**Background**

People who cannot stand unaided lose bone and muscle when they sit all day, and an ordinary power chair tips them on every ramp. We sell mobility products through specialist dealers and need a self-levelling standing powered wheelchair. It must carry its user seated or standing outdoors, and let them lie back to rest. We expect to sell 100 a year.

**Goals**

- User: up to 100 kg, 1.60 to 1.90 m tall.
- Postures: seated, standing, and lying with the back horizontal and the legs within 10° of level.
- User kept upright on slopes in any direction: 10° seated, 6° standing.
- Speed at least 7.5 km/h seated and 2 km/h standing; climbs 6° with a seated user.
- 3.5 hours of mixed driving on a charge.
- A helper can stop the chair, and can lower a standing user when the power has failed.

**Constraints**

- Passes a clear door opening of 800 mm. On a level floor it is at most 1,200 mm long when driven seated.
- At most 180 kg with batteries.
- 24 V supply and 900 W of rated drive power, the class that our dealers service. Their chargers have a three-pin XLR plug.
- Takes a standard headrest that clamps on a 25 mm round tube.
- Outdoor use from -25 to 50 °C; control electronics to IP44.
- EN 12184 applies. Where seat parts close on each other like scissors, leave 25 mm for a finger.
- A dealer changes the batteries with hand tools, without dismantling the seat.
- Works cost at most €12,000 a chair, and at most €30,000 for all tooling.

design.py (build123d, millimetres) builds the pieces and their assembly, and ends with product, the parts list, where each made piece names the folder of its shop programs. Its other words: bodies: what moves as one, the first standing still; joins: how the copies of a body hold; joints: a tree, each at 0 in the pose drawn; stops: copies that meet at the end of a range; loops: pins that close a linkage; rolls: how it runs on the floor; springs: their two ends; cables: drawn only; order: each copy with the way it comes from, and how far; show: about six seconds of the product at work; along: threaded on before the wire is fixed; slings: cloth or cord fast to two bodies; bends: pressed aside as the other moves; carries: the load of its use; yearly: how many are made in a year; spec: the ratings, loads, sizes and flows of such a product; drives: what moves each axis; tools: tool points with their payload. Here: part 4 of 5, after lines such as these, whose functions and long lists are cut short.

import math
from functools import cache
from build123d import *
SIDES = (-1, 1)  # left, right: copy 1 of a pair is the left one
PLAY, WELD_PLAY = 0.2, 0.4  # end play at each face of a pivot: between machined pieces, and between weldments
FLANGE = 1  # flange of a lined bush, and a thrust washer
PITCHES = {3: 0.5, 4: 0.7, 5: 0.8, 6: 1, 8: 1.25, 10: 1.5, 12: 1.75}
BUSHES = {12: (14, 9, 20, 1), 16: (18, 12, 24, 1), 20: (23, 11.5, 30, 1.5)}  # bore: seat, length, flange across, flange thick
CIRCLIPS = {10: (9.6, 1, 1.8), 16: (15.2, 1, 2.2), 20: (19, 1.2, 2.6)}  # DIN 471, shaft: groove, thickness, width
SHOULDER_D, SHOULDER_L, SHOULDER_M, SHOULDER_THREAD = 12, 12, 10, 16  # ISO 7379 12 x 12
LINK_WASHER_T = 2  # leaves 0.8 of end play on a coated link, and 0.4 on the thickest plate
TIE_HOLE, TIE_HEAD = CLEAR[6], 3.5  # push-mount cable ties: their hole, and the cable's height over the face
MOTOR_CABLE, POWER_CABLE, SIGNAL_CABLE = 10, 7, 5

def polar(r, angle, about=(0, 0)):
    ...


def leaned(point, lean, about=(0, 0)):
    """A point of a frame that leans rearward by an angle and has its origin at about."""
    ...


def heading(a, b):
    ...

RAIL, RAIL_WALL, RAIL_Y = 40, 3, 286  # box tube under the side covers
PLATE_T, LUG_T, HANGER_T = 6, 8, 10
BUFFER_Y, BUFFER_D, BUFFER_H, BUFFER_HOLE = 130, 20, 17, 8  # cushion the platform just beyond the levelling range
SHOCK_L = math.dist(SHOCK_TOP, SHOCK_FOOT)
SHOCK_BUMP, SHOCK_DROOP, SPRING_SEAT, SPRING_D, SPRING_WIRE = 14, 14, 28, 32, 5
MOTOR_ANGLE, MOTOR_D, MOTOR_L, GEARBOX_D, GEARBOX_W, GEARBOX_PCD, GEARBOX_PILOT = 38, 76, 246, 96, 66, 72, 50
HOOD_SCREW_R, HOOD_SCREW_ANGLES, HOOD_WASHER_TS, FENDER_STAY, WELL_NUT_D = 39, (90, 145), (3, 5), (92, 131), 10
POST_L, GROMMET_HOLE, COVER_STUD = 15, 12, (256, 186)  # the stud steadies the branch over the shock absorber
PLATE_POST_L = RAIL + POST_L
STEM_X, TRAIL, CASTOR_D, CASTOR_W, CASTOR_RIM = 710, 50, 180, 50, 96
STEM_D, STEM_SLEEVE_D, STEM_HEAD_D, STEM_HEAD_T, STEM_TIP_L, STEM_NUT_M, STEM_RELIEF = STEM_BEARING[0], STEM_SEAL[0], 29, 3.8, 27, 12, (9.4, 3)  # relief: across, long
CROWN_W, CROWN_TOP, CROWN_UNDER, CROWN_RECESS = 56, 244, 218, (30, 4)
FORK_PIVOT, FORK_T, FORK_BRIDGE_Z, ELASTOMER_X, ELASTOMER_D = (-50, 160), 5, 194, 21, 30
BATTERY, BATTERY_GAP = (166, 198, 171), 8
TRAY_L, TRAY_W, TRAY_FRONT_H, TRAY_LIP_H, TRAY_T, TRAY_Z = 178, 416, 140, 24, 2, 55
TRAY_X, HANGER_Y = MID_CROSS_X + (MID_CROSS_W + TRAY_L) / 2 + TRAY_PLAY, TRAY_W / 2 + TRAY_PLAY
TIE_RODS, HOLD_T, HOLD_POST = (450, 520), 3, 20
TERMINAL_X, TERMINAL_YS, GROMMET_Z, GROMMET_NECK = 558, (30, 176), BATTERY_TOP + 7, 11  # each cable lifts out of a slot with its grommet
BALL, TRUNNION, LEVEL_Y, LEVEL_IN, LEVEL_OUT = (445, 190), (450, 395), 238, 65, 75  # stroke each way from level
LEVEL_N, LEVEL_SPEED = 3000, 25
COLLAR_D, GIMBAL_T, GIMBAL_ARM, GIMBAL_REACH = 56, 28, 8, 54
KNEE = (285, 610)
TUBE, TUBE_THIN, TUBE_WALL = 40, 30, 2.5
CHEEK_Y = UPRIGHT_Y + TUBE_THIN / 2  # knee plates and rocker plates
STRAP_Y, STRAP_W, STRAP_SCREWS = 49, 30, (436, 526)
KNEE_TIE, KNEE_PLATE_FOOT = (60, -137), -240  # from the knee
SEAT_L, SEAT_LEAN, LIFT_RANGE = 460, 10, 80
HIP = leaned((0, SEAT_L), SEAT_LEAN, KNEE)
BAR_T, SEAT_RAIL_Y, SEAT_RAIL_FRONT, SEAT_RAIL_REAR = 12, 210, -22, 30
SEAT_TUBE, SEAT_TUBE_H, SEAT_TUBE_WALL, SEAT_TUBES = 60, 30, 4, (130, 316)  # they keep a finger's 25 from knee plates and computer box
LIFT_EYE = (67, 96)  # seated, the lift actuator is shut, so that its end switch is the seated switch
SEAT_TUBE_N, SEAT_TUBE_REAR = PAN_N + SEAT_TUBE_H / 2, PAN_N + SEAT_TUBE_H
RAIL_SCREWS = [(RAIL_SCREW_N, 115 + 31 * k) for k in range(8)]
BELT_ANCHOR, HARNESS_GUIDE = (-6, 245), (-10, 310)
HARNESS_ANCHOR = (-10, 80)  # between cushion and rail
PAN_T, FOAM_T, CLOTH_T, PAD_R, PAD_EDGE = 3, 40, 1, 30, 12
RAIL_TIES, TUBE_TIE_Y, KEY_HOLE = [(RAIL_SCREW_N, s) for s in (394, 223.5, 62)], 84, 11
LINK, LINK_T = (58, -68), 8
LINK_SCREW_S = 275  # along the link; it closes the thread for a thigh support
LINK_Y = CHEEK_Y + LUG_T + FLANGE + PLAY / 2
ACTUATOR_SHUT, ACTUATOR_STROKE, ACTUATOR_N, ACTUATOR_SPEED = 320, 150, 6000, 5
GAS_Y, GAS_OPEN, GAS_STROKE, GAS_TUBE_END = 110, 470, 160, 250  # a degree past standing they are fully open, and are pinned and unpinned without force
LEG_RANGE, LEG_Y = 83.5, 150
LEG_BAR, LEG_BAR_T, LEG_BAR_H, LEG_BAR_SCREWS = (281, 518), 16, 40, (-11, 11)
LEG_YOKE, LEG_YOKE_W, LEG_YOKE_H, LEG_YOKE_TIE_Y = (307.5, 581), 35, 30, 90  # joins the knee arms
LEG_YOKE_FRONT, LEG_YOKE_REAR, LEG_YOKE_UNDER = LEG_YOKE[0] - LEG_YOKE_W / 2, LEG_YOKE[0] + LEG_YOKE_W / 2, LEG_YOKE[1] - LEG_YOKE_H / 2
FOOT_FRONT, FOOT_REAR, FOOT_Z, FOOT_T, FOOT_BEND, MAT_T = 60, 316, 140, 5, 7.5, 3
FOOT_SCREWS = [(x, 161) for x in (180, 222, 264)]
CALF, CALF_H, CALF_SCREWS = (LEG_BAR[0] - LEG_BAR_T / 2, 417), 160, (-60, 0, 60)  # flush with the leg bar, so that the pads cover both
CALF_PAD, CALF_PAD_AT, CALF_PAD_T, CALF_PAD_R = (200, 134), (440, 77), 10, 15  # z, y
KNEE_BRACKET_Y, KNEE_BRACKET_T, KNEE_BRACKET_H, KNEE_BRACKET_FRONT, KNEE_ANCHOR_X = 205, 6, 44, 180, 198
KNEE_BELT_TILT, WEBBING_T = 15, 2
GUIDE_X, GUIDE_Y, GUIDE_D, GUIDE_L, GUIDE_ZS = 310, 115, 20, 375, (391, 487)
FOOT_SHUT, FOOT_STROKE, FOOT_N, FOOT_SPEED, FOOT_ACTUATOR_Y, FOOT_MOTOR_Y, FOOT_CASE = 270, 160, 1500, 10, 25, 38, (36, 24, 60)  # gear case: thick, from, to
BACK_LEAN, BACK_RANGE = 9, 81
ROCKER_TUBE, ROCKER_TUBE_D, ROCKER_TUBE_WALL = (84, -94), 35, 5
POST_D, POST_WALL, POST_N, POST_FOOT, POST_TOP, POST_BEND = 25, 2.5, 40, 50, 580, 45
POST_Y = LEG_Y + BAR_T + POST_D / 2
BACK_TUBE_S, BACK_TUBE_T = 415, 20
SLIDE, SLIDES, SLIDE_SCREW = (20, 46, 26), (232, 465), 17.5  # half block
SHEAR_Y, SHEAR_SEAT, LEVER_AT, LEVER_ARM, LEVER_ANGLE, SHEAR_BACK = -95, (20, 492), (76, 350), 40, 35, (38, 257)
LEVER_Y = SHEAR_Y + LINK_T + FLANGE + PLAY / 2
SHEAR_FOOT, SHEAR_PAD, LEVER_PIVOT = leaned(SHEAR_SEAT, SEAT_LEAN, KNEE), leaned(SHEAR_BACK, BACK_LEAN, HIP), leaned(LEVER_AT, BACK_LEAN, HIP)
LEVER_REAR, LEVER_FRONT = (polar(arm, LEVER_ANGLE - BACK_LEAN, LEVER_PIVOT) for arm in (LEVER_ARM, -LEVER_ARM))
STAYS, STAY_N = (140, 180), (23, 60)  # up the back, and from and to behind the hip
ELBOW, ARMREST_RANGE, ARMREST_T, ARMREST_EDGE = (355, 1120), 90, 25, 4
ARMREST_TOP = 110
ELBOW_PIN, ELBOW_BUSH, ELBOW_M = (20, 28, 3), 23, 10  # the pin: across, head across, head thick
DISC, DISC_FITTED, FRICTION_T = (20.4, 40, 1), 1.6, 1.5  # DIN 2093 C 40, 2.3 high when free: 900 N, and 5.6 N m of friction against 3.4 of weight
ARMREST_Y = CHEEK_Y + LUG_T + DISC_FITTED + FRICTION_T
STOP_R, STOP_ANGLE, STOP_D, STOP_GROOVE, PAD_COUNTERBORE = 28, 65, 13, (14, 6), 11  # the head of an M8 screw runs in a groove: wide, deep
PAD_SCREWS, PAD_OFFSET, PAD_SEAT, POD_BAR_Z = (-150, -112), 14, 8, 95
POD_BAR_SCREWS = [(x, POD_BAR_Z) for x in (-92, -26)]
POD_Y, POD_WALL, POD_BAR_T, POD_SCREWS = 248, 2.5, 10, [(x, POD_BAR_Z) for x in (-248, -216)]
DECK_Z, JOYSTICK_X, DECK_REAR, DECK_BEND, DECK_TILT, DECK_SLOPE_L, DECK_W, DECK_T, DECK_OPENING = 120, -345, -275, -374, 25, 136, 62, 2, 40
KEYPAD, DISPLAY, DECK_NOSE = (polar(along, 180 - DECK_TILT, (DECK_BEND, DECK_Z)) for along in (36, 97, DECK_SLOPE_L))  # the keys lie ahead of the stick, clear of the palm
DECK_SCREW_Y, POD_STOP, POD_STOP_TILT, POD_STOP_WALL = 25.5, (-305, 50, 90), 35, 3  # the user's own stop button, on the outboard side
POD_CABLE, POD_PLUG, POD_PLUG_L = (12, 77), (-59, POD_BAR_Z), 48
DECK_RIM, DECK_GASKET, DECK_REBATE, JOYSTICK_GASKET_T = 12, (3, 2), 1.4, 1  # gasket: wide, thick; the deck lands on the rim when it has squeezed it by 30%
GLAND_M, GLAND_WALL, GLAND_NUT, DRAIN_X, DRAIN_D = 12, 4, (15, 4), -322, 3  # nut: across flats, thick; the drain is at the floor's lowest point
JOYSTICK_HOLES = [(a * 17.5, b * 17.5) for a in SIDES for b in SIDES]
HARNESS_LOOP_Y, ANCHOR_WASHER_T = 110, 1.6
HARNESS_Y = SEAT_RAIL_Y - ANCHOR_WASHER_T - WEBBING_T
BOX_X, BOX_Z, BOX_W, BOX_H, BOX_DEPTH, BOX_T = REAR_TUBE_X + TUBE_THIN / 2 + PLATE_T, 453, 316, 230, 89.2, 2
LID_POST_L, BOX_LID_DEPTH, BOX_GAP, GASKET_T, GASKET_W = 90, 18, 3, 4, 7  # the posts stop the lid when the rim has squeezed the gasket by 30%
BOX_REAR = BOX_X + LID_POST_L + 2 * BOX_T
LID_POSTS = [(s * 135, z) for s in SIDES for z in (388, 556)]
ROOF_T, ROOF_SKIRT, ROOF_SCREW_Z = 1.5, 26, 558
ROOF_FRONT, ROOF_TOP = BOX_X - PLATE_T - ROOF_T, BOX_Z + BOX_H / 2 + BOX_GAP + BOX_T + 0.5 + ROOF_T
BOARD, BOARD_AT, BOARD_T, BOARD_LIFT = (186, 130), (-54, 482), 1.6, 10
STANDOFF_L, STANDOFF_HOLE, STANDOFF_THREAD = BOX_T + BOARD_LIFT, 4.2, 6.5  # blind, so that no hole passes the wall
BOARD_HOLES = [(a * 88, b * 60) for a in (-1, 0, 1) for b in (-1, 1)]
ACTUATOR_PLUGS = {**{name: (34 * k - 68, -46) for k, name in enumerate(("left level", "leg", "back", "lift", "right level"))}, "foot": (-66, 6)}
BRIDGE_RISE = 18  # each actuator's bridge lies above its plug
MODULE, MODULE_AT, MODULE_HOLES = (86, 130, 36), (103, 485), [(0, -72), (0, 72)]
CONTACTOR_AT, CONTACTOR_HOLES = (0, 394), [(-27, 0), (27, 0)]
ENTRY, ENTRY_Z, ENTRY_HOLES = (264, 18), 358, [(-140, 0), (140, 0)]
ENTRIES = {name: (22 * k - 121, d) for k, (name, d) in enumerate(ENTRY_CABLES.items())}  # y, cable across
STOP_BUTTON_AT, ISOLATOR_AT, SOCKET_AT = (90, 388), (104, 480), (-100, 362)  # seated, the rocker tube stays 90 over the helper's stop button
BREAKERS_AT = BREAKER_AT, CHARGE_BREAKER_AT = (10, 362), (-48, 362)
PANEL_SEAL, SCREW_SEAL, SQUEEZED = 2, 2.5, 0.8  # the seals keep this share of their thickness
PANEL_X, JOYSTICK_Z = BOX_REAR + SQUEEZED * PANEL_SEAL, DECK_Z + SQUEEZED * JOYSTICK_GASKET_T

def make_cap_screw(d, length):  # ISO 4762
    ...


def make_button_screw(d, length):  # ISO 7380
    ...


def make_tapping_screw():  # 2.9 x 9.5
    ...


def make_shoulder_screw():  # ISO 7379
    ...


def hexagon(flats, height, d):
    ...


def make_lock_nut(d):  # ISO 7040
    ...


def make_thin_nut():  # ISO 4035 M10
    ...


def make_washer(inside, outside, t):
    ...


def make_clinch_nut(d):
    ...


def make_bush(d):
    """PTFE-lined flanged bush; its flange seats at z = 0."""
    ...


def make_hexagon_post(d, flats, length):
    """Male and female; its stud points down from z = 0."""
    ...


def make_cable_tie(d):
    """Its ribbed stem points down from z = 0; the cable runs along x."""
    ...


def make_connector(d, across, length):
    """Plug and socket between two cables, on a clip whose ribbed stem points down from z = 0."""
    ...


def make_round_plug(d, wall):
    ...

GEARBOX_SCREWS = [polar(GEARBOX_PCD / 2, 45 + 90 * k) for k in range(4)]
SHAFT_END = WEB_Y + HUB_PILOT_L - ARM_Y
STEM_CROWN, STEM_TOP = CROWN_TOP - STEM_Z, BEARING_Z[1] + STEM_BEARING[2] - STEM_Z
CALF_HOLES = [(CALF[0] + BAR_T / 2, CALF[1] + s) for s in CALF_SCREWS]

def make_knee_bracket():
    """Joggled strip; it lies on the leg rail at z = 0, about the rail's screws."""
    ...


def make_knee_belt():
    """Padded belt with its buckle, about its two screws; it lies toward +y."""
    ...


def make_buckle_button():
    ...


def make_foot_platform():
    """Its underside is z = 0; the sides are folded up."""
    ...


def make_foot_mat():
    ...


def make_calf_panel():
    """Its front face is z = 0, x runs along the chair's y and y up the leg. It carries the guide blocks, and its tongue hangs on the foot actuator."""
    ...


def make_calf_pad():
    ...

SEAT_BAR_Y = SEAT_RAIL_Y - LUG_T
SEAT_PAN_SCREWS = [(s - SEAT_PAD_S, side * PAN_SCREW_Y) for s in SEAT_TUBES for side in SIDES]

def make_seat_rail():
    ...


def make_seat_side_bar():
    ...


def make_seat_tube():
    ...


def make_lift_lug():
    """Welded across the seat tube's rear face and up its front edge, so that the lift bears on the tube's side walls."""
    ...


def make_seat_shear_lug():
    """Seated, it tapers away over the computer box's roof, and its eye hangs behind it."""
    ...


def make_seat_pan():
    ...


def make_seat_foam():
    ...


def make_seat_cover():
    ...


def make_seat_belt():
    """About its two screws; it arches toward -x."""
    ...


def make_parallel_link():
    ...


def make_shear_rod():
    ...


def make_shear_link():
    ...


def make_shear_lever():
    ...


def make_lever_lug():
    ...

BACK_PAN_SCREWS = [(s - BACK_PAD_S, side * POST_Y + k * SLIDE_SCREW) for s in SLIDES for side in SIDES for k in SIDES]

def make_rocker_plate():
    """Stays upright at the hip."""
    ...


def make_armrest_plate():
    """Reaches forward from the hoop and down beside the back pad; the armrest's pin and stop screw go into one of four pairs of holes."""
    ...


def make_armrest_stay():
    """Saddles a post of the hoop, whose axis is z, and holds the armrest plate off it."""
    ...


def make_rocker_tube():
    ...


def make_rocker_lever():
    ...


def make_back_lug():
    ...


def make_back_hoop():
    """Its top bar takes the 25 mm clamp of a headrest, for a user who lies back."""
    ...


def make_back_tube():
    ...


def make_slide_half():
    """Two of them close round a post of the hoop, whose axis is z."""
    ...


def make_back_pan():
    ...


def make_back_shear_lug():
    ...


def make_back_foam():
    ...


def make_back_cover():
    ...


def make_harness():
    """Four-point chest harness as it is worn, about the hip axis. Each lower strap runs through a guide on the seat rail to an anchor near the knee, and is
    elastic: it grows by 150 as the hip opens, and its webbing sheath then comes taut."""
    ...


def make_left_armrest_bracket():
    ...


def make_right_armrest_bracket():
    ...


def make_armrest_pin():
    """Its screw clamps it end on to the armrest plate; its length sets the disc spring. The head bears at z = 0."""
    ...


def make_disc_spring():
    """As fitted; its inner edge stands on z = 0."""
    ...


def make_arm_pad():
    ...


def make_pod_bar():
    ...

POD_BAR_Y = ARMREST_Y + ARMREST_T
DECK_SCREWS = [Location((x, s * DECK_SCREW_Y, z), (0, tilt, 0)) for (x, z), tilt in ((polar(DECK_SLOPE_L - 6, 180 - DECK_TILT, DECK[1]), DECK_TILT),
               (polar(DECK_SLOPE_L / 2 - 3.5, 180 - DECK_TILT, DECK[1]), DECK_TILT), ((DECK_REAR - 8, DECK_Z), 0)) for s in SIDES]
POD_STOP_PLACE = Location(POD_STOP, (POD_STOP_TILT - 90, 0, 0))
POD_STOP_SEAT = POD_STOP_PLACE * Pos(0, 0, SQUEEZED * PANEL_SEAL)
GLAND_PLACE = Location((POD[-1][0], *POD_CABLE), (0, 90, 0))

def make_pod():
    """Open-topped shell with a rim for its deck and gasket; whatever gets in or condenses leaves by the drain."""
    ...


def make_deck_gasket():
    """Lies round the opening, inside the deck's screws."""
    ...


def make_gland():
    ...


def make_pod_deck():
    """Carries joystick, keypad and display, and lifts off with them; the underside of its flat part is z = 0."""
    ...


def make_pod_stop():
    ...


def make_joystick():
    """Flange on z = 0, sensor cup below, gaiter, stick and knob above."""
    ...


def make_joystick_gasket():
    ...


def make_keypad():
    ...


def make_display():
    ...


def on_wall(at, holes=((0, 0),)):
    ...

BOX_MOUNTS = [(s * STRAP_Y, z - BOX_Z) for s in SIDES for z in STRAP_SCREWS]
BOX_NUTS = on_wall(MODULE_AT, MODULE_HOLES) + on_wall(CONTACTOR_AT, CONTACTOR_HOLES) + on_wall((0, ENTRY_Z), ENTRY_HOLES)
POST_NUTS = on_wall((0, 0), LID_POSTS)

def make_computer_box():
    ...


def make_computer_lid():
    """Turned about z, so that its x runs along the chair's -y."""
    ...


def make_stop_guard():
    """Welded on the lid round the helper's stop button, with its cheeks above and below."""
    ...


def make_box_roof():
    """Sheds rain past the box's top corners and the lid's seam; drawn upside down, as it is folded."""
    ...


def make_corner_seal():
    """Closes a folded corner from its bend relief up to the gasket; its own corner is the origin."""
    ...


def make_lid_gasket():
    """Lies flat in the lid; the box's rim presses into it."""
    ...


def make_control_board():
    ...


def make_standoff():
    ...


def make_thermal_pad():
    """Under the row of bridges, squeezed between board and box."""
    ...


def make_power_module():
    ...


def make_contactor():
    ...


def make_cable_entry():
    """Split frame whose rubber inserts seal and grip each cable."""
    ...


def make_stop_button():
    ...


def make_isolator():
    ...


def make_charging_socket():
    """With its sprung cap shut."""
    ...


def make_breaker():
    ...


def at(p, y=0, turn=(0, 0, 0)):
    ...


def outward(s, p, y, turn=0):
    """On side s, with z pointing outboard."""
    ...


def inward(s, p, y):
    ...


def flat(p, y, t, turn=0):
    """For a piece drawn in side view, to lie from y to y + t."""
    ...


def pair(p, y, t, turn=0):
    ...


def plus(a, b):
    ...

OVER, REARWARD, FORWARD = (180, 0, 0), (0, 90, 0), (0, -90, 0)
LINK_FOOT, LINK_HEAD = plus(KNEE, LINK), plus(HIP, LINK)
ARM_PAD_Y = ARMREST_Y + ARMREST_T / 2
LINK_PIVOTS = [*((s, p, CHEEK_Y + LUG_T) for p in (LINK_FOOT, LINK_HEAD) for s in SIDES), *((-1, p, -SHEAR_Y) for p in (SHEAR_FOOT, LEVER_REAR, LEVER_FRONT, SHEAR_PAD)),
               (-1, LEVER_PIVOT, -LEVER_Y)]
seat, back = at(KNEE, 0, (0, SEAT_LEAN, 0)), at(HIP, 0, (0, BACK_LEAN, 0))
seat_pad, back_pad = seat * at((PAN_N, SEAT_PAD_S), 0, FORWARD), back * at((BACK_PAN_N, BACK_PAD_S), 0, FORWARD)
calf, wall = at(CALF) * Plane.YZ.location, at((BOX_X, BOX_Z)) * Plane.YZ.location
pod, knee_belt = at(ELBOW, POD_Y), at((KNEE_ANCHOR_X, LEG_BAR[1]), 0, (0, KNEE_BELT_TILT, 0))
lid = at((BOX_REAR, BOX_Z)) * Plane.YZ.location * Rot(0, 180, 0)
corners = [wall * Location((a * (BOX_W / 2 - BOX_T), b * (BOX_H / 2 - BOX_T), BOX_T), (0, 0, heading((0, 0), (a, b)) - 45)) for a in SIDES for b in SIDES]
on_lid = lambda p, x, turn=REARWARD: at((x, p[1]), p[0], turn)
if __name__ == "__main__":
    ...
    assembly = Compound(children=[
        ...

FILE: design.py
        *[outward(s, LEG_BAR, LEG_Y + BAR_T) * make_knee_bracket() for s in SIDES],  # Knee bracket
        *[outward(s, plus(LEG_BAR, (0, z)), LEG_Y + BAR_T + KNEE_BRACKET_T) * make_button_screw(8, 30) for s in SIDES for z in LEG_BAR_SCREWS],  # Leg bar screw, thread lock
        *[knee_belt * Rot(90 - 90 * s, 0, 0) * make_knee_belt() for s in SIDES],  # Knee belt
        *[knee_belt * Location((-70, s * 182, 23), (0, 0, s * 57)) * make_buckle_button() for s in SIDES],  # Buckle button
        *[outward(s, (KNEE_ANCHOR_X, LEG_BAR[1]), KNEE_BRACKET_Y + KNEE_BRACKET_T + WEBBING_T) * make_button_screw(6, 8) for s in SIDES],  # Knee belt screw, thread lock
        outward(-1, (KNEE_ANCHOR_X, LEG_BAR[1]), PLATE_T / 2 + WEBBING_T) * make_button_screw(6, 20),  # Tongue screw-1
        outward(1, (KNEE_ANCHOR_X, LEG_BAR[1]), PLATE_T / 2 + WEBBING_T) * make_lock_nut(6),  # Tongue nut-1
        at((FOOT_FRONT, FOOT_Z)) * make_foot_platform(),  # Foot platform-1
        at((FOOT_FRONT, FOOT_Z + FOOT_T)) * make_foot_mat(),  # Foot mat-1
        *[inward(s, p, LEG_Y - FOOT_T) * make_button_screw(6, 16) for s in SIDES for p in FOOT_SCREWS],  # Platform screw, thread lock
        calf * make_calf_panel(),  # Calf panel-1
        *[at((CALF[0], CALF_PAD_AT[0]), s * CALF_PAD_AT[1], FORWARD) * make_calf_pad() for s in SIDES],  # Calf pad
        *[outward(s, p, LEG_Y + BAR_T) * make_button_screw(6, 25) for s in SIDES for p in CALF_HOLES],  # Calf screw, thread lock

        *[p * make_seat_rail() for p in pair(KNEE, SEAT_RAIL_Y, BAR_T, -SEAT_LEAN)],  # Seat rail
        *[p * make_seat_side_bar() for p in pair(KNEE, SEAT_BAR_Y, LUG_T, -SEAT_LEAN)],  # Seat side bar
        *[seat * at((SEAT_TUBE_N, along)) * make_seat_tube() for along in SEAT_TUBES],  # Seat tube
        *[seat * flat(LIFT_EYE, y - LUG_T / 2, LUG_T) * make_lift_lug() for y in (0, -GAS_Y, GAS_Y)],  # Lift lug
        *[seat * outward(s, p, SEAT_RAIL_Y + BAR_T) * make_button_screw(6, 20) for s in SIDES for p in RAIL_SCREWS],  # Rail screw, thread lock
        seat * flat(SHEAR_SEAT, SHEAR_Y, LUG_T) * make_seat_shear_lug(),  # Seat shear lug-1
        seat_pad * make_seat_pan(),  # Seat pan-1
        *[seat_pad * Pos(*p, PAN_T) * make_clinch_nut(5) for p in SEAT_PAN_SCREWS],  # Seat pan nut
        *[seat_pad * Location((*p, -SEAT_TUBE_WALL), OVER) * make_button_screw(5, 10) for p in SEAT_PAN_SCREWS],  # Seat pan screw, thread lock
        seat_pad * Pos(0, 0, PAN_T) * make_seat_foam(),  # Seat foam-1
        seat_pad * make_seat_cover(),  # Seat cover-1
        seat * at(BELT_ANCHOR) * make_seat_belt(),  # Seat belt-1
        *[seat * outward(s, BELT_ANCHOR, SEAT_RAIL_Y + BAR_T + WEBBING_T) * make_button_screw(6, 12) for s in SIDES],  # Anchor screw, thread lock
        *[seat * inward(s, p, HARNESS_Y) * make_button_screw(6, 12) for s in SIDES for p in (HARNESS_GUIDE, HARNESS_ANCHOR)],  # Anchor screw, thread lock
        *[seat * inward(s, p, SEAT_RAIL_Y) * make_washer(6.4, 12, ANCHOR_WASHER_T) for s in SIDES for p in (HARNESS_GUIDE, HARNESS_ANCHOR)],  # Anchor washer
        *[p * make_parallel_link() for p in pair(LINK_FOOT, LINK_Y, LINK_T, -SEAT_LEAN)],  # Parallel link
        *[outward(s, leaned((0, LINK_SCREW_S), SEAT_LEAN, LINK_FOOT), LINK_Y + LINK_T) * make_cap_screw(6, 8) for s in SIDES],  # Parallel link screw, nylon patch
        flat(SHEAR_FOOT, SHEAR_Y - FLANGE - PLAY / 2 - LINK_T, LINK_T, heading(SHEAR_FOOT, LEVER_REAR) - 90) * make_shear_rod(),  # Shear rod-1
        flat(LEVER_PIVOT, SHEAR_Y, LINK_T, LEVER_ANGLE - BACK_LEAN) * make_shear_lever(),  # Shear lever-1
        flat(SHEAR_PAD, SHEAR_Y - FLANGE - PLAY / 2 - LINK_T, LINK_T, heading(SHEAR_PAD, LEVER_FRONT) - 90) * make_shear_link(),  # Shear link-1
        *[inward(s, p, y + FLANGE + PLAY / 2) * make_bush(12) for s, p, y in LINK_PIVOTS],  # Link bush
        *[outward(s, p, y + SHOULDER_L - LINK_WASHER_T) * make_washer(12.2, 20, LINK_WASHER_T) for s, p, y in LINK_PIVOTS],  # Link washer
        *[outward(s, p, y + SHOULDER_L) * make_shoulder_screw() for s, p, y in LINK_PIVOTS],  # Link screw
        *[inward(s, p, y - LUG_T) * make_thin_nut() for s, p, y in LINK_PIVOTS],  # Link nut

        *[p * make_rocker_plate() for p in pair(HIP, CHEEK_Y, LUG_T)],  # Rocker plate
        inward(-1, plus(HIP, ROCKER_TUBE), CHEEK_Y + LUG_T) * make_rocker_tube(),  # Rocker tube-1
        *[outward(s, plus(HIP, ROCKER_TUBE), CHEEK_Y + LUG_T) * make_round_plug(ROCKER_TUBE_D, ROCKER_TUBE_WALL) for s in SIDES],  # Rocker plug
        flat(plus(HIP, ROCKER_TUBE), -LUG_T / 2, LUG_T) * make_rocker_lever(),  # Rocker lever-1
        *[p * make_back_lug() for p in pair(HIP, LEG_Y, BAR_T, -BACK_LEAN)],  # Back lug
        back * at((POST_N, 0)) * make_back_hoop(),  # Back hoop-1
        back * at((POST_N, BACK_TUBE_S)) * make_back_tube(),  # Back tube-1
        *[back * at((POST_N, up - s * LUG_T / 2), s * POST_Y, (90 - 90 * s, 0, 0)) * make_armrest_stay() for s in SIDES for up in STAYS],  # Armrest stay
        *[p * make_armrest_plate() for p in pair(HIP, CHEEK_Y, LUG_T)],  # Armrest plate
        back * flat(LEVER_AT, LEVER_Y, LUG_T) * make_lever_lug(),  # Lever lug-1
        *[back * at((POST_N, POST_FOOT), s * POST_Y, OVER) * make_round_plug(POST_D, POST_WALL) for s in SIDES],  # Post plug
        *[back * at((POST_N, up), s * POST_Y, (0, 0, turn)) * make_slide_half() for turn in (180, 0) for up in SLIDES for s in SIDES],  # Slide half
        back_pad * make_back_pan(),  # Back pan-1
        back * flat(SHEAR_BACK, SHEAR_Y, LUG_T) * make_back_shear_lug(),  # Back shear lug-1
        *[back_pad * Pos(*p, PAN_T) * make_clinch_nut(4) for p in BACK_PAN_SCREWS],  # Back pan nut
        *[back_pad * Location((*p, -2 * SLIDE[0]), OVER) * make_cap_screw(4, 45) for p in BACK_PAN_SCREWS],  # Slide screw, nylon patch
        back_pad * Pos(0, 0, PAN_T) * make_back_foam(),  # Back foam-1
        back_pad * make_back_cover(),  # Back cover-1
        at(HIP) * make_harness(),  # Chest harness-1

        flat(ELBOW, -ARMREST_Y, 0) * make_left_armrest_bracket(),  # Left armrest bracket-1
        flat(ELBOW, ARMREST_Y, 0) * make_right_armrest_bracket(),  # Right armrest bracket-1
        *[outward(s, ELBOW, ARMREST_Y) * make_washer(ELBOW_PIN[0], ELBOW_BUSH, ARMREST_T) for s in SIDES],  # Armrest bush
        *[outward(s, ELBOW, CHEEK_Y + LUG_T) * make_disc_spring() for s in SIDES],  # Armrest disc spring
        *[inward(s, ELBOW, ARMREST_Y) * make_washer(ELBOW_PIN[0] + 0.2, DISC[1], FRICTION_T) for s in SIDES],  # Friction washer
        *[outward(s, ELBOW, POD_BAR_Y) * make_washer(ELBOW_PIN[0] + 0.2, ELBOW_PIN[1], FRICTION_T) for s in SIDES],  # Armrest washer
        *[outward(s, ELBOW, POD_BAR_Y + FRICTION_T) * make_armrest_pin() for s in SIDES],  # Armrest pin
        *[outward(s, ELBOW, POD_BAR_Y + FRICTION_T + ELBOW_PIN[2]) * make_button_screw(ELBOW_M, 40) for s in SIDES],  # Armrest screw, thread lock
        *[outward(s, polar(STOP_R, STOP_ANGLE, ELBOW), CHEEK_Y + LUG_T) * make_cap_screw(8, 10) for s in SIDES],  # Stop screw, thread lock
        *[at(plus(ELBOW, (0, ARMREST_TOP)), s * (ARM_PAD_Y + PAD_OFFSET)) * make_arm_pad() for s in SIDES],  # Arm pad
        *[at(plus(ELBOW, (x, ARMREST_TOP - PAD_SEAT)), s * ARM_PAD_Y, OVER) * make_button_screw(6, 16) for s in SIDES for x in PAD_SCREWS],  # Pad screw, nylon patch
        flat(ELBOW, POD_BAR_Y, POD_BAR_T) * make_pod_bar(),  # Pod bar-1
        *[outward(1, plus(ELBOW, p), POD_BAR_Y + POD_BAR_T) * make_button_screw(6, 25) for p in POD_BAR_SCREWS],  # Pod bar screw, thread lock
        pod * make_pod(),  # Joystick pod-1
        *[outward(1, plus(ELBOW, p), POD_BAR_Y + POD_BAR_T / 2 + 13) * make_button_screw(5, 16) for p in POD_SCREWS],  # Pod screw, nylon patch
        pod * GLAND_PLACE * make_gland(),  # Pod gland-1
        pod * GLAND_PLACE * Location((0, 0, -GLAND_WALL - GLAND_NUT[1])) * hexagon(*GLAND_NUT, GLAND_M),  # Pod gland nut-1
        pod * POD_STOP_PLACE * make_washer(16, 20, PANEL_SEAL),  # Pod stop seal-1
        pod * POD_STOP_SEAT * make_pod_stop(),  # Pod stop button-1
        pod * POD_STOP_PLACE * Location((0, 0, -POD_STOP_WALL), OVER) * make_washer(16, 20, 4),  # Pod stop nut-1
        pod * make_deck_gasket(),  # Deck gasket-1
        pod * Pos(0, 0, DECK_Z - DECK_T) * make_pod_deck(),  # Pod deck-1

        *[pod * p * make_tapping_screw() for p in DECK_SCREWS],  # Deck screw
        pod * at((JOYSTICK_X, DECK_Z)) * make_joystick_gasket(),  # Joystick gasket-1
        pod * at((JOYSTICK_X, JOYSTICK_Z)) * make_joystick(),  # Joystick-1
        *[pod * at((JOYSTICK_X, JOYSTICK_Z + 2)) * Pos(*p) * make_tapping_screw() for p in JOYSTICK_HOLES],  # Joystick screw
        pod * at(KEYPAD, 0, (0, DECK_TILT, 0)) * make_keypad(),  # Posture keypad-1
        pod * at(DISPLAY, 0, (0, DECK_TILT, 0)) * make_display(),  # Display-1
        outward(1, plus(KNEE, KNEE_TIE), CHEEK_Y + LUG_T, -50) * make_cable_tie(SIGNAL_CABLE),  # Signal cable tie-2
        *[seat * outward(1, p, SEAT_RAIL_Y + BAR_T, 90) * make_cable_tie(SIGNAL_CABLE) for p in RAIL_TIES],  # Signal cable tie
        outward(1, plus(ELBOW, POD_PLUG), POD_BAR_Y + POD_BAR_T) * make_connector(SIGNAL_CABLE, 18, POD_PLUG_L),  # Pod connector-1
        *[seat * at((SEAT_TUBE_REAR, along), TUBE_TIE_Y, REARWARD) * make_cable_tie(POWER_CABLE) for along in SEAT_TUBES],  # Actuator cable tie
        at((LEG_YOKE_REAR, LEG_YOKE[1]), LEG_YOKE_TIE_Y, (0, 90, 90)) * make_cable_tie(POWER_CABLE),  # Actuator cable tie-3

        wall * make_computer_box(),  # Computer box-1
        *[wall * Pos(*p, BOX_T) * make_washer(6, 14, SCREW_SEAL) for p in BOX_MOUNTS],  # Box screw seal
        *[wall * Pos(*p, BOX_T + SQUEEZED * SCREW_SEAL) * make_button_screw(6, 10) for p in BOX_MOUNTS],  # Box screw, thread lock
        *[wall * Pos(*p) * make_standoff() for p in on_wall(BOARD_AT, BOARD_HOLES)],  # Board standoff
        wall * Pos(*on_wall(BOARD_AT)[0], BOX_T + BOARD_LIFT) * make_control_board(),  # Control board-1
        wall * Pos(*on_wall(BOARD_AT, [plus(ACTUATOR_PLUGS["back"], (0, BRIDGE_RISE))])[0], BOX_T) * make_thermal_pad(),  # Thermal pad-1
        *[wall * Pos(*p, BOX_T + BOARD_LIFT + BOARD_T) * make_button_screw(3, 6) for p in on_wall(BOARD_AT, BOARD_HOLES)],  # Board screw, nylon patch
        *[wall * Location((*p, 0), OVER) * make_clinch_nut(4) for p in BOX_NUTS + POST_NUTS],  # Box nut
        *[wall * Pos(*p, BOX_T) * make_hexagon_post(4, 7, LID_POST_L) for p in POST_NUTS],  # Lid post, thread lock
        wall * Pos(*on_wall(MODULE_AT)[0], BOX_T) * make_power_module(),  # Drive power module-1
        wall * Pos(*on_wall(CONTACTOR_AT)[0], BOX_T) * make_contactor(),  # Main contactor-1
        wall * Pos(0, ENTRY_Z - BOX_Z, BOX_T) * make_cable_entry(),  # Cable entry-1
        *[wall * Pos(*p, BOX_T + 4) * make_button_screw(4, 8) for p in BOX_NUTS],  # Unit screw, nylon patch
        lid * Pos(0, 0, BOX_T) * make_lid_gasket(),  # Lid gasket-1
        lid * make_computer_lid(),  # Computer lid-1
        on_lid(STOP_BUTTON_AT, BOX_REAR) * make_stop_guard(),  # Stop guard-1
        *[p * make_corner_seal() for p in corners],  # Corner seal
        *[on_lid(p, BOX_REAR) * make_washer(4, 10, PANEL_SEAL) for p in LID_POSTS],  # Lid screw seal
        *[on_lid(p, PANEL_X) * make_button_screw(4, 10) for p in LID_POSTS],  # Box lid screw, nylon patch
        at((ROOF_FRONT, ROOF_TOP), 0, OVER) * make_box_roof(),  # Box roof-1
        *[at((ROOF_FRONT, ROOF_SCREW_Z), s * STRAP_Y, FORWARD) * make_button_screw(4, 6) for s in SIDES],  # Roof screw, nylon patch
        *[on_lid(p, BOX_REAR) * make_washer(22, 29, PANEL_SEAL) for p in (STOP_BUTTON_AT, ISOLATOR_AT)],  # Stop button seal
        on_lid(STOP_BUTTON_AT, PANEL_X) * make_stop_button(),  # Emergency stop button-1
        on_lid(ISOLATOR_AT, PANEL_X) * make_isolator(),  # Battery isolator-1
        *[on_lid(p, BOX_REAR - BOX_T, FORWARD) * make_washer(22, 29, 6) for p in (STOP_BUTTON_AT, ISOLATOR_AT)],  # Stop button nut
        on_lid(SOCKET_AT, BOX_REAR) * make_washer(24, 30, PANEL_SEAL),  # Socket seal-1
        on_lid(SOCKET_AT, PANEL_X) * make_charging_socket(),  # Charging socket-1
        on_lid(SOCKET_AT, BOX_REAR - BOX_T, FORWARD) * make_washer(24, 31, 5),  # Socket nut-1
        on_lid(BREAKER_AT, BOX_REAR) * make_breaker(),  # Circuit breaker-1
        on_lid(CHARGE_BREAKER_AT, BOX_REAR) * make_breaker(),  # Charge breaker-1
        *[on_lid(p, BOX_REAR) * make_washer(11.6, 20, PANEL_SEAL) for p in BREAKERS_AT],  # Breaker seal
        *[on_lid(p, PANEL_X) * hexagon(16, 3, 12) for p in BREAKERS_AT],  # Breaker nut
    ])


# ---------------------------------------------------------------- product
STEEL, FRAME_STEEL, ALUMINIUM, SHEET_ALUMINIUM, STAINLESS = "mild steel S235", "structural steel S355", "aluminium 6061-T6", "aluminium 5052-H32", "stainless steel 303"
PIN_STEEL = "stainless steel 420"  # bar in the tempered state +QT800, yield 600, under the induction-hardened journals
BLACK, SILVER, ANODISED, PLASTIC, RUBBER, WEBBING = "#161618 paint", "#b9babd paint", "#1b1b1e anodised aluminium", "black plastic", "black rubber", "#1c1c20 fabric"
SIDE_NAMES = {-1: "left", 1: "right"}
X, Y, Z = [1, 0, 0], [0, 1, 0], [0, 0, 1]
FRONT, BELOW = [-1, 0, 0], [0, 0, -1]


def spot(p, y=0):
    return [p[0], y, p[1]]


def way(angle):
    """A direction in the side view, from +x toward +z."""
    return spot(polar(1, angle))


def nth(name, *numbers):
    return [f"{name}-{k}" for k in numbers]


def every(name, count):
    return nth(name, *range(1, count + 1))


def of(name, s, each=1, after=0):
    """The copies of a piece on side s, where each side has so many."""
    first = after + each * (s > 0) + 1
    return nth(name, *range(first, first + each))


def one(name, s, after=0):
    return of(name, s, 1, after)[0]


def made(material, finish, *names):
    return {name: {"folder": name.lower().replace(" ", "_").replace("-", "_"), "material": material, "finish": finish} for name in names}


def standard(what, *names, **more):
    return {name: {"bought": what, **more} for name in names}


def bought(what, finish, material, grams, *threads, **more):
    return {"bought": what, "finish": finish, "material": material, "grams": grams, **({"threads": list(threads)} if threads else {}), **more}


def thread(d, start, end, male=False, pitch=None):
    return {"male": male, "d": d, "pitch": pitch or PITCHES[d], "from": list(start), "to": list(end)}


def bush(d):  # drawn at its seat's size; as sold it is some 0.05 over, which is its press fit
    seat, length, flange, _ = BUSHES[d]
    return bought(f"flanged composite bush {d} x {seat} x {length}, flange {flange}, PTFE-lined", "bronze", "mild steel S235", round(0.025 * d * length))


def circlip(d):
    groove, t, _ = CIRCLIPS[d]
    return bought(f"shaft circlip DIN 471 {d} x {t}, groove {groove} x {t + 0.1:.1f}", "blackened steel", "spring steel", round(d * d / 300, 1), flexible=True)


def thrust_washer(inside, outside, t=FLANGE):
    return bought(f"thrust washer {inside} x {outside} x {t}, acetal", PLASTIC, "acetal (POM)", 0.5)


def hexagon_post(d, flats, length):
    return bought(f"male-female hexagon standoff M{d} x {length} + 8, {flats} across flats", "zinc steel", STEEL, round(0.0068 * flats ** 2 * length),
                  thread(d, (0, 0, 0), (0, 0, -8), True), thread(d, (0, 0, length), (0, 0, length - 10)))


GEARMOTOR = "geared DC motor 24 V 450 W, 30:1, with 3 N m brake, Hall encoder and plugged lead"
SHOCK = f"coil-over shock absorber, {SHOCK_L:.0f} mm between 12 mm eyes, stroke {SHOCK_BUMP + SHOCK_DROOP} mm, 36 N/mm, 240 N preload, with rubber stops at both ends"
LEVELLER = f"ball screw linear actuator 24 V 120 W, {LEVEL_N} N, {LEVEL_SPEED} mm/s, stroke {LEVEL_IN + LEVEL_OUT} mm, with parallel motor, brake, absolute encoder, plug and rod end"
POSTURE = f"linear actuator 24 V 100 W, {ACTUATOR_N} N, {ACTUATOR_SPEED} mm/s, stroke {ACTUATOR_STROKE} mm, {ACTUATOR_SHUT} mm shut, self-locking, with end switches, potentiometer, plug and hand drive"
FOOT_ACTUATOR = f"linear actuator 24 V 50 W, {FOOT_N} N, {FOOT_SPEED} mm/s, stroke {FOOT_STROKE} mm, {FOOT_SHUT} mm shut, self-locking, with end switches, potentiometer and plug"
GAS_SPRING = f"gas spring 10/22, {GAS_OPEN} mm between clevises, stroke {GAS_STROKE} mm, 600 N"
DRIVE_WHEEL, CASTOR_WHEEL = "drive wheel 3.00-8, five-spoke rim with foam-filled tyre", f"castor wheel {CASTOR_D} x {CASTOR_W} with solid tyre, for 608-2RS bearings"
STEM_ROLLERS, WHEEL_BALLS = "taper roller bearing 32005, 25 x 47 x 15", "sealed ball bearing 608-2RS, 8 x 22 x 7"
KNEE_BELT = "padded knee belt 38 mm with push-button buckle"
SHOULDER_SCREW = bought("shoulder screw 12 x 12, M10, ISO 7379, 12.9", "blackened steel", "alloy steel 42CrMo4", 36,
                        thread(SHOULDER_M, (0, 0, -SHOULDER_L), (0, 0, -SHOULDER_L - SHOULDER_THREAD), True))

PIECES = {
    **made(FRAME_STEEL, BLACK, "Front cross member", "Mid cross member", "Side plate", "Low rail", "Sloped rail", "Top rail", "Castor housing", "Swing lug", "Lower yoke plate",
           "Tray hanger", "Shock boss", "Stem collar", "Swing arm", "Swing boss", "Gimbal boss", "Bottom tube", "Upright", "Rear arm", "Rear tube",
           "Nose plate", "Knee plate", "Pivot boss", "Tab", "Box strap", "Leg bar", "Knee tongue", "Knee bracket", "Seat side bar", "Seat tube", "Seat shear lug",
           "Rocker plate", "Rocker tube", "Rocker lever", "Back lug", "Back hoop", "Back tube", "Pod bar", "Parallel link", "Lift lug", "Lever lug", "Shear lever",
           "Knee arm", "Leg yoke", "Leg lug", "Armrest plate", "Armrest stay"),
    **made(FRAME_STEEL, "zinc steel", "Fork cheek", "Fork bridge", "Foot lug"),
    **made("stainless steel 304", "stainless steel", "Yoke shim", "Tray shim"),
    **made(STEEL, BLACK, "Battery tray", "Hold-down plate"),
    **made("alloy steel 42CrMo4", BLACK, "Gimbal"),
    **made("alloy steel 42CrMo4", "zinc steel", "Cross block", "Upper yoke", "Wheel hub", "Castor stem", "Stem washer"),
    **made(PIN_STEEL, "stainless steel", "Pivot pin", "Pitch pin", "Roll pin", "Gimbal pin", "Clevis pin"),
    **made(STAINLESS, "stainless steel", "Ball sleeve", "Fork sleeve", "Wheel spacer", "Axle spacer"),
    **made("alloy steel 42CrMo4", "blackened steel", "Armrest pin"),
    **made(ALUMINIUM, ANODISED, "Leg rail", "Seat rail", "Shear rod", "Shear link", "Calf panel", "Guide block"),
    **made(ALUMINIUM, "aluminium", "Castor crown", "Left armrest bracket", "Right armrest bracket"),
    **made(SHEET_ALUMINIUM, BLACK, "Battery lid", "Foot platform", "Seat pan", "Back pan", "Back shear lug", "Computer box", "Computer lid", "Stop guard", "Box roof", "Pod deck"),
    **made("ABS", SILVER, "Left side cover", "Right side cover", "Left fender", "Right fender"),
    **made("PA12", BLACK, "Joystick pod"),
    **made("acetal (POM)", PLASTIC, "Slide half"),
    **made("rubber EPDM", RUBBER, "Foot mat"),
    **made("foam", "black foam", "Calf pad", "Seat foam", "Back foam"),
    **made("fabric", WEBBING, "Seat cover", "Back cover"),
    **made("FR4", "green", "Control board"),

    "Drive gearmotor": bought(GEARMOTOR, BLACK, "aluminium A380", 6600, *(thread(8, (*p, 0), (*p, -18)) for p in GEARBOX_SCREWS),
                              *(thread(5, (*polar(HOOD_SCREW_R, s * a), -GEARBOX_W), (*polar(HOOD_SCREW_R, s * a), 12 - GEARBOX_W)) for a in HOOD_SCREW_ANGLES for s in SIDES)),
    "Brake release lever": bought(GEARMOTOR, PLASTIC, "PA6-GF30", 20),
    "Drive shaft": bought(GEARMOTOR, "steel", "alloy steel 42CrMo4", 480, thread(12, (0, 0, SHAFT_END - 2), (0, 0, SHAFT_END + 18), True)),
    "Drive rim": bought(DRIVE_WHEEL, BLACK, "aluminium A356", 1300),
    "Drive tyre": bought(DRIVE_WHEEL, "#9fa6ab rubber", "rubber NR", 2300),
    "Hub cap": bought("push-in hub cap for a 44 mm bore", PLASTIC, "PA6", 9),
    "Castor hub": bought(CASTOR_WHEEL, PLASTIC, "PA6-GF30", 160),
    "Castor tyre": bought(CASTOR_WHEEL, "#9fa6ab rubber", "rubber NR", 520),
    "Castor elastomer": bought(f"polyurethane spring {ELASTOMER_D} x 6.4 x 25, 80 Shore A, fitted to {CROWN_UNDER - FORK_BRIDGE_Z}", "#d9d24a rubber", "TPU", 19),
    "Shock body": bought(SHOCK, BLACK, "aluminium 6061-T6", 130),
    "Shock rod": bought(SHOCK, "chrome", "steel C45", 90),
    "Shock spring": bought(SHOCK, BLACK, "spring steel", 130),
    "Levelling actuator": bought(LEVELLER, BLACK, "aluminium 6061-T6", 2400, *(thread(SHOULDER_M, (s * COLLAR_D / 2, 0, 0), (s * (COLLAR_D / 2 - SHOULDER_THREAD - 2), 0, 0)) for s in SIDES)),
    "Levelling rod": bought(LEVELLER, "chrome", "steel C45", 450),
    "Rod end ball": bought(LEVELLER, "stainless steel", "bearing steel 100Cr6", 70),
    "Posture actuator": bought(POSTURE, BLACK, "aluminium A380", 1800),
    "Actuator rod": bought(POSTURE, "stainless steel", "stainless steel 304", 450),
    "Foot actuator": bought(FOOT_ACTUATOR, BLACK, "aluminium A380", 750),
    "Foot rod": bought(FOOT_ACTUATOR, "stainless steel", "stainless steel 304", 260),
    "Guide rod": bought(f"induction-hardened stainless guide shaft {GUIDE_D} f7 x {GUIDE_L}", "ground steel", PIN_STEEL, 905),
    "Gas spring tube": bought(GAS_SPRING, BLACK, STEEL, 330),
    "Gas spring rod": bought(GAS_SPRING, "blackened steel", "steel C45", 170),
    "Levelling buffer": bought(f"push-in rubber bumper {BUFFER_D} x {BUFFER_H} for an {BUFFER_HOLE} mm hole in a {RAIL_WALL} mm wall", RUBBER, "rubber NR", 7),

    "Battery": bought("sealed lead-acid battery 12 V 50 Ah, 198 x 166 x 171, M6 terminals, lifting strap", PLASTIC, "ABS", 14500,
                      *(thread(6, (TERMINAL_X - TRAY_X, y - (BATTERY[1] + BATTERY_GAP) / 2, BATTERY[2] + 2), (TERMINAL_X - TRAY_X, y - (BATTERY[1] + BATTERY_GAP) / 2, BATTERY[2] - 12)) for y in TERMINAL_YS)),
    "Main fuse": bought("bolt-down fuse link 32 V 150 A, 60 mm centres", "copper", "copper", 25),
    "Cable lug": bought("crimp cable lug 16 mm2, M6", "tin", "copper", 8),
    "Terminal boot": bought("insulating boot for an M6 battery terminal with a 16 mm2 lug", RUBBER, "rubber EPDM", 6),
    "Fuse boot": bought("insulating boot for a bolt-down fuse link, 60 mm centres", RUBBER, "rubber EPDM", 18),
    "Motor connector": bought("sealed in-line plug and socket, 2 power and 6 signal poles, with push-mount clip", PLASTIC, "PA6-GF30", 45),
    "Pod connector": bought("sealed in-line plug and socket, 10 poles, with push-mount clip", PLASTIC, "PA6-GF30", 18),
    "Grommet": bought(f"rubber grommet for a {GROMMET_HOLE} mm hole in a {TRAY_T} mm wall, {POWER_CABLE} mm cable", RUBBER, "rubber EPDM", 1),
    "Terminal washer": bought("spring lock washer M6, DIN 127 B, 6.1 x 11.8 x 1.6", "zinc steel", "spring steel", 0.9),
    **{f"{name} cable tie": bought(f"push-mount cable tie 4.8, fir-tree stem for a {TIE_HOLE} mm hole, round a {d} mm cable", PLASTIC, "PA6", 1.5)
       for name, d in (("Motor", MOTOR_CABLE), ("Actuator", POWER_CABLE), ("Signal", SIGNAL_CABLE))},
    "Board standoff": bought(f"blind self-clinching standoff M3 x {STANDOFF_L} for a {STANDOFF_HOLE} mm hole", "zinc steel", STEEL, 1.2, thread(3, (0, 0, STANDOFF_L), (0, 0, STANDOFF_L - STANDOFF_THREAD))),
    "Box screw seal": bought(f"sealing washer 6 x 14 x {SCREW_SEAL}", RUBBER, "rubber EPDM", 0.5),
    "Chassis tilt sensor": bought("two-axis tilt sensor with gyroscope, 24 V, CAN, IP67", PLASTIC, "PBT-GF30", 45),
    "Drive power module": bought("two-channel wheelchair power module 24 V 120 A with brake outputs, inhibit and speed-limit inputs, CAN", "aluminium", "aluminium A380", 650),
    "Main contactor": bought("contactor 24 V 150 A with coil suppressor and mirror contact", PLASTIC, "PBT-GF30 V0", 170),
    "Corner seal": bought("self-adhesive closed-cell rubber corner seal 9 x 9", RUBBER, "rubber EPDM", 2),
    "Lid gasket": bought(f"self-adhesive closed-cell sealing strip {GASKET_W} x {GASKET_T}, 1.1 m", "black foam", "foam", 9),
    "Lid screw seal": bought(f"sealing washer 4 x 10 x {PANEL_SEAL}", RUBBER, "rubber EPDM", 0.2),
    "Lid post, thread lock": hexagon_post(4, 7, LID_POST_L),
    **{f"{name} seal": bought(f"flat panel seal {PANEL_SEAL} mm thick for a {d} mm bush", RUBBER, "rubber EPDM", 0.6) for name, d in (("Stop button", 22), ("Socket", 24), ("Breaker", 12), ("Pod stop", 16))},
    "Deck gasket": bought(f"self-adhesive closed-cell sealing strip {DECK_GASKET[0]} x {DECK_GASKET[1]}, 0.55 m", "black foam", "foam", 1),
    "Joystick gasket": bought(f"flange gasket {JOYSTICK_GASKET_T} mm thick for a joystick with a 35 mm hole pattern", RUBBER, "rubber EPDM", 1),
    "Thermal pad": bought("self-adhesive thermal gap pad 156 x 18, 3 W/mK", "#8fa3b8 rubber", "silicone", 75),
    "Cable entry": bought(f"split cable entry frame with {len(ENTRIES)} sealing inserts, IP54", PLASTIC, "PA6-GF30", 60),
    "Emergency stop button": bought("emergency stop button 22 mm, 40 mm head, twist release, 2 NC", "#c0281e plastic", "PA6", 60, thread(22, (0, 0, 0), (0, 0, -12), True, 1.5)),
    "Stop button nut": bought("ring nut M22 x 1.5", PLASTIC, "PA6", 2, thread(22, (0, 0, 0), (0, 0, 6), pitch=1.5)),
    "Charging socket": bought("three-pin XLR charging socket 24 V 12 A with inhibit contact and sprung cap, M24 panel mount", PLASTIC, "PA6-GF30", 25, thread(24, (0, 0, 0), (0, 0, -12), True, 1)),
    "Socket nut": bought("ring nut M24 x 1", PLASTIC, "PA6", 2, thread(24, (0, 0, 0), (0, 0, 5), pitch=1)),
    **{name: bought(f"push-to-reset thermal circuit breaker 32 V {amps} A, M12 bush", PLASTIC, "PBT-GF30 V0", 35, thread(12, (0, 0, -BOX_T), (0, 0, 9), True, 1))
       for name, amps in (("Circuit breaker", 25), ("Charge breaker", 10))},
    "Battery isolator": bought("rotary battery isolator 32 V 150 A, M22 bush", PLASTIC, "PBT-GF30 V0", 110, thread(22, (0, 0, 0), (0, 0, -12), True, 1.5)),
    "Pod stop button": bought("one-piece emergency stop switch for a 16 mm hole, 30 mm head, twist release, 2 NC, IP65", "#c0281e plastic", "PA6", 16, thread(16, (0, 0, 0), (0, 0, -9.5), True, 1)),
    "Pod stop nut": bought("ring nut M16 x 1", PLASTIC, "PA6", 1.5, thread(16, (0, 0, 0), (0, 0, 4), pitch=1)),
    "Pod gland nut": bought("gland lock nut M12 x 1.5", "nickel", "brass C360", 3, thread(GLAND_M, (0, 0, 0), (0, 0, GLAND_NUT[1]), pitch=1.5)),
    "Breaker nut": bought("panel nut M12 x 1", "nickel", "brass C360", 3, thread(12, (0, 0, 0), (0, 0, 3), pitch=1)),
    "Joystick": bought("two-axis Hall joystick 5 V with gaiter, 35 mm hole pattern, IP66 above the panel", RUBBER, "PA6-GF30", 95),
    "Posture keypad": bought("self-adhesive keypad, four keys: on/off, stand, sit, lie", "#3a3c40 plastic", "PC", 12),
    "Display": bought("bonded colour display module 2.4 inch, 24 V, with CAN and joystick inputs", "#2a3550 plastic", "PC", 25),

    "Arm pad": bought("moulded polyurethane arm pad 188 x 54 with M6 inserts", "black foam", "PA6", 180,
                      *(thread(6, (x, s * PAD_OFFSET, 0), (x, s * PAD_OFFSET, 12)) for x in PAD_SCREWS for s in SIDES)),
    "Chest harness": bought("four-point chest harness, large, 25 mm webbing, with buckles, strap guides and sheathed elastic lower straps, 310 to 510 mm, 0.4 N/mm", WEBBING, "fabric", 520),
    "Seat belt": bought("two-point pelvic belt 38 mm with push-button buckle", WEBBING, "fabric", 240),
    "Knee belt": bought(KNEE_BELT, WEBBING, "fabric", 210),
    "Buckle button": bought(KNEE_BELT, "#a8242c plastic", "acetal (POM)", 2),

    "Rail plug": bought(f"ribbed tube plug {RAIL} x {RAIL}", PLASTIC, "LDPE", 6),
    "Tube plug": bought(f"ribbed tube plug {TUBE} x {TUBE_THIN}", PLASTIC, "LDPE", 5),
    "Post plug": bought(f"ribbed tube plug, round {POST_D}", PLASTIC, "LDPE", 2),
    "Rocker plug": bought(f"ribbed tube plug, round {ROCKER_TUBE_D}", "#8d9096 plastic", "LDPE", 3),
    **{name: bought(f"rubber washer 5 x 12 x {t}", RUBBER, "rubber EPDM", t / 10) for name, t in zip(("Fender washer", "Thick fender washer"), HOOD_WASHER_TS)},
    "Fender well nut": bought(f"rubber well nut M5 for a {WELL_NUT_D} mm hole, thick flange", RUBBER, "rubber EPDM", 3, thread(5, (0, 0, 10), (0, 0, 15))),
    "Cover stud": bought(f"bond-on snap stud, foot 24, {PLATE_POST_L} standoff", PLASTIC, "PA6", 8),
    "Cover post, thread lock": hexagon_post(5, 8, POST_L),
    "Long cover post, thread lock": hexagon_post(5, 8, PLATE_POST_L),
    "Cover grommet": bought(f"rubber grommet for a {GROMMET_HOLE} mm hole in a {PLATE_T} mm wall", RUBBER, "rubber EPDM", 1),
    "Hold-down post": bought(f"hexagon coupling nut M6 x {HOLD_POST}", "zinc steel", STEEL, 9, thread(6, (0, 0, 0), (0, 0, HOLD_POST))),
    "Hub washer": bought("large washer ISO 7093 13 x 37 x 3", "zinc steel", STEEL, 22),
    "Gimbal washer": bought("penny washer M6, 25 x 1.5", "zinc steel", STEEL, 5),
    "Armrest bush": bought(f"composite bush {ELBOW_PIN[0]} x {ELBOW_BUSH} x {ARMREST_T}, PTFE-lined", "bronze", STEEL, 19),
    "Armrest disc spring": bought(f"disc spring 40 x 20.4 x 1 (DIN 2093 C), 2.3 free, 900 N as fitted at {DISC_FITTED}", "blackened steel", "spring steel", 7.3),
    "Friction washer": bought(f"friction washer 20 x 40 x {FRICTION_T}, sintered bronze", "bronze", "bronze", 11),
    "Armrest washer": bought(f"friction washer 20 x 28 x {FRICTION_T}, sintered bronze", "bronze", "bronze", 4),
    "Stem bearing outer ring": bought(STEM_ROLLERS, "ground steel", "bearing steel 100Cr6", 36),
    "Stem bearing inner ring": bought(STEM_ROLLERS, "ground steel", "bearing steel 100Cr6", 74),
    "Wheel bearing outer ring": bought(WHEEL_BALLS, "ground steel", "bearing steel 100Cr6", 8),
    "Wheel bearing inner ring": bought(WHEEL_BALLS, "ground steel", "bearing steel 100Cr6", 4),
    "Stem seal": bought("rotary shaft seal 30 x 47 x 7, type A, nbr", RUBBER, "rubber NBR", 12),
    **dict.fromkeys(("Fork bush", "Trunnion bush", "Link bush"), bush(12)),
    **dict.fromkeys(("Swing bush", "Pivot bush"), bush(16)),
    **dict.fromkeys(("Pitch bush", "Roll bush", "Gimbal bush", "Guide bush"), bush(20)),
    "Link washer": thrust_washer(12, 20, LINK_WASHER_T),
    "Pivot washer": thrust_washer(16, 26),
    "Pitch washer": thrust_washer(20, 30),
    "Clevis circlip": circlip(10),
    "Pivot circlip": circlip(16),
    "Roll circlip": circlip(20),
    **dict.fromkeys(("Shock screw, thread lock", "Trunnion screw, thread lock", "Link screw"), SHOULDER_SCREW),
    **standard("ISO7380 M3x6", "Board screw, nylon patch"),
    **standard("ISO7380 M3x8", "Sensor screw, nylon patch"),
    **standard("ISO7380 M4x6", "Flap screw, nylon patch", "Roof screw, nylon patch"),
    **standard("ISO7380 M4x8", "Unit screw, nylon patch"),
    **standard("ISO7380 M4x10", "Box lid screw, nylon patch"),
    **standard("ISO7380 M5x25", "Fender stay screw"),
    **standard("ISO7380 M5x6", "Knee plate screw, nylon patch"),
    **standard("ISO7380 M5x10", "Seat pan screw, thread lock", "Cover screw, nylon patch"),
    **standard("ISO7380 M5x16", "Pod screw, nylon patch", "Fender screw, nylon patch"),
    **standard("ISO7380 M6x8", "Knee belt screw, thread lock"),
    **standard("ISO7380 M6x10", "Lid screw, nylon patch", "Box screw, thread lock"),
    **standard("ISO7380 M6x12", "Tray screw, thread lock", "Terminal screw", "Anchor screw, thread lock", "Gimbal screw, thread lock"),
    **standard("ISO7380 M6x45", "Limit screw, thread lock"),
    **standard("ISO4026 M6x8", "Roll pin set screw, thread lock"),
    **standard("ISO4026 M6x10", "Pitch pin set screw, thread lock", "Swing pin set screw, thread lock", "Guide rod set screw, thread lock"),
    **standard("ISO7089 M6", "Anchor washer"),
    **standard("ISO7380 M6x16", "Platform screw, thread lock", "Pad screw, nylon patch"),
    **standard("ISO7380 M6x25", "Pod bar screw, thread lock", "Calf screw, thread lock"),
    **standard("ISO7380 M6x20", "Tongue screw", "Rail screw, thread lock", "Foot lug screw, thread lock"),
    **standard("ISO7380 M8x16", "Wheel screw, thread lock"),
    **standard("ISO7380 M8x30", "Leg bar screw, thread lock"),
    **standard("ISO7380 M8x80", "Fork bolt"),
    **standard("ISO7380 M10x40", "Armrest screw, thread lock", finish="blackened steel"),
    **standard("ISO4762 M6x8", "Parallel link screw, nylon patch"),
    **standard("ISO4762 M6x20", "Guide screw, thread lock"),
    **standard("GLAND M12", "Pod gland", finish=PLASTIC),
    **standard("ISO4762 M8x10", "Stop screw, thread lock"),
    **standard("ISO4762 M4x45", "Slide screw, nylon patch"),
    **standard("ISO4762 M8x20", "Gearbox screw, thread lock"),
    **standard("ISO4762 M8x80", "Yoke bolt"),
    **standard("ISO4762 M10x60", "Ball bolt, thread lock"),
    **standard("TAPPING 2.9x9.5", "Joystick screw", "Deck screw"),
    **standard("ISO7040 M6", "Tongue nut"),
    **standard("ISO7040 M8", "Fork nut", "Yoke nut"),
    **standard("ISO7040 M12", "Hub nut", "Stem nut"),
    **standard("ISO4035 M10", "Link nut"),
    **standard("ROD M6x190", "Tie rod, nylon patch"),  # no liquid thread lock, which would crack the batteries' cases
    **standard("CLINCH M4", "Back pan nut", "Box nut", "Flap nut"),
    **standard("CLINCH M5", "Seat pan nut"),
    **standard("CLINCH M6", "Tray nut"),
}
PIECES["Castor stem"]["threads"] = [thread(STEM_NUT_M, (0, 0, STEM_TOP - 1 + STEM_RELIEF[1]), (0, 0, STEM_TOP - 1 + STEM_TIP_L), True)]

# ---- what moves as one
CARRIER_FRAME = ["Bottom tube-1", "Rear tube-1", *nth("Tab", 1, 2, 3, 4),
                 *(c for name in ("Upright", "Rear arm", "Nose plate", "Knee plate", "Pivot boss", "Gimbal boss", "Box strap") for c in every(name, 2))]
BOX_PARTS = [*(f"{name}-1" for name in ("Computer box", "Control board", "Thermal pad", "Lid gasket", "Drive power module", "Main contactor", "Cable entry", "Computer lid", "Box roof",
                                        "Stop guard", "Emergency stop button", "Battery isolator", "Charging socket", "Socket nut", "Socket seal", "Circuit breaker", "Charge breaker")),
             *(c for name in ("Stop button nut", "Stop button seal", "Breaker nut", "Breaker seal", "Roof screw, nylon patch") for c in every(name, 2)),
             *(c for name in ("Box screw, thread lock", "Box screw seal", "Corner seal", "Lid post, thread lock", "Lid screw seal", "Box lid screw, nylon patch") for c in every(name, 4)),
             *every("Board standoff", 6), *every("Board screw, nylon patch", 6), *every("Box nut", 10), *every("Unit screw, nylon patch", 6)]
POD_PARTS = [*(f"{name}-1" for name in ("Pod bar", "Pod connector", "Joystick pod", "Pod deck", "Pod stop button", "Pod stop nut", "Joystick", "Posture keypad", "Display",
                                        "Pod gland", "Pod gland nut", "Pod stop seal", "Deck gasket", "Joystick gasket")),
             *every("Pod bar screw, thread lock", 2), *every("Pod screw, nylon patch", 2), *every("Joystick screw", 4), *every("Deck screw", 6)]


def link_pivots(*numbers):
    return [c for name in ("Link washer", "Link screw", "Link nut") for c in nth(name, *numbers)]


def clevis_pins(*numbers):
    return nth("Clevis pin", *numbers) + nth("Clevis circlip", *numbers)


def side_bodies(s):
    side, Side = SIDE_NAMES[s], SIDE_NAMES[s].title()
    copies = lambda *rows: [c for name, each in rows for c in of(name, s, each)]
    return {
        f"{side} swing arm": [f"{Side} fender-1", of("Shock boss", s, 2)[1], of("Shock screw, thread lock", s, 2)[1],
                              *copies(("Swing arm", 1), ("Swing boss", 1), ("Swing bush", 2), ("Drive gearmotor", 1), ("Brake release lever", 1), ("Gearbox screw, thread lock", 4),
                                      ("Fender screw, nylon patch", 2), ("Fender well nut", 1), ("Fender washer", 1), ("Thick fender washer", 1), ("Fender stay screw", 1))],
        f"{side} wheel": copies(("Drive shaft", 1), ("Wheel hub", 1), ("Hub washer", 1), ("Hub nut", 1), ("Drive rim", 1), ("Drive tyre", 1), ("Wheel screw, thread lock", 5), ("Hub cap", 1)),
        f"{side} shock body": copies(("Shock body", 1), ("Shock spring", 1)),
        f"{side} shock rod": of("Shock rod", s),
        f"{side} castor": copies(("Castor stem", 1), ("Stem bearing inner ring", 2), ("Stem collar", 1), ("Stem washer", 1), ("Stem nut", 1), ("Castor crown", 1), ("Fork bush", 2),
                                 ("Castor elastomer", 1), ("Limit screw, thread lock", 1)),
        f"{side} fork": copies(("Fork bridge", 1), ("Fork cheek", 2), ("Fork sleeve", 1), ("Fork bolt", 2), ("Fork nut", 2), ("Wheel bearing inner ring", 2), ("Wheel spacer", 1),
                               ("Axle spacer", 2)),
        f"{side} castor wheel": copies(("Castor hub", 1), ("Castor tyre", 1), ("Wheel bearing outer ring", 2)),
        f"{side} gimbal": copies(("Gimbal", 1), ("Gimbal pin", 1), ("Gimbal washer", 1), ("Gimbal screw, thread lock", 1), ("Trunnion bush", 2)),
        f"{side} levelling actuator": copies(("Levelling actuator", 1), ("Trunnion screw, thread lock", 2)),
        f"{side} levelling rod": of("Levelling rod", s),
        f"{side} link": [one("Parallel link", s), one("Link bush", s), one("Link bush", s, 2), one("Parallel link screw, nylon patch", s)],
        f"{side} gas tube": of("Gas spring tube", s),
        f"{side} gas rod": of("Gas spring rod", s),
        f"{side} armrest": [f"{Side} armrest bracket-1", *copies(("Armrest bush", 1), ("Arm pad", 1), ("Pad screw, nylon patch", 2))] + (s > 0) * POD_PARTS,
    }


POSTURES = {"lift": 1, "leg": 2, "back": 3}  # which copy of the posture actuator moves it
BODIES = {
    "chassis": ["Front cross member-1"],
    **side_bodies(-1), **side_bodies(1),
    "cross block": ["Cross block-1", *every("Pitch pin", 2), *every("Pitch pin set screw, thread lock", 2), *every("Pitch washer", 2), *every("Roll bush", 2)],
    "carrier": [*CARRIER_FRAME, *BOX_PARTS, "Upper yoke-1", "Roll pin-1", "Roll circlip-1", "Roll pin set screw, thread lock-1", *every("Yoke bolt", 2), *every("Yoke nut", 2), *every("Gimbal bush", 4), *every("Tube plug", 8),
                *nth("Pivot pin", 3, 4), *nth("Pivot circlip", 3, 4), *nth("Pivot washer", 1, 2, 3, 4), *link_pivots(1, 2), *clevis_pins(1, 3, 5, 7), "Signal cable tie-2",
                *every("Yoke shim", 2), *every("Knee plate screw, nylon patch", 6)],
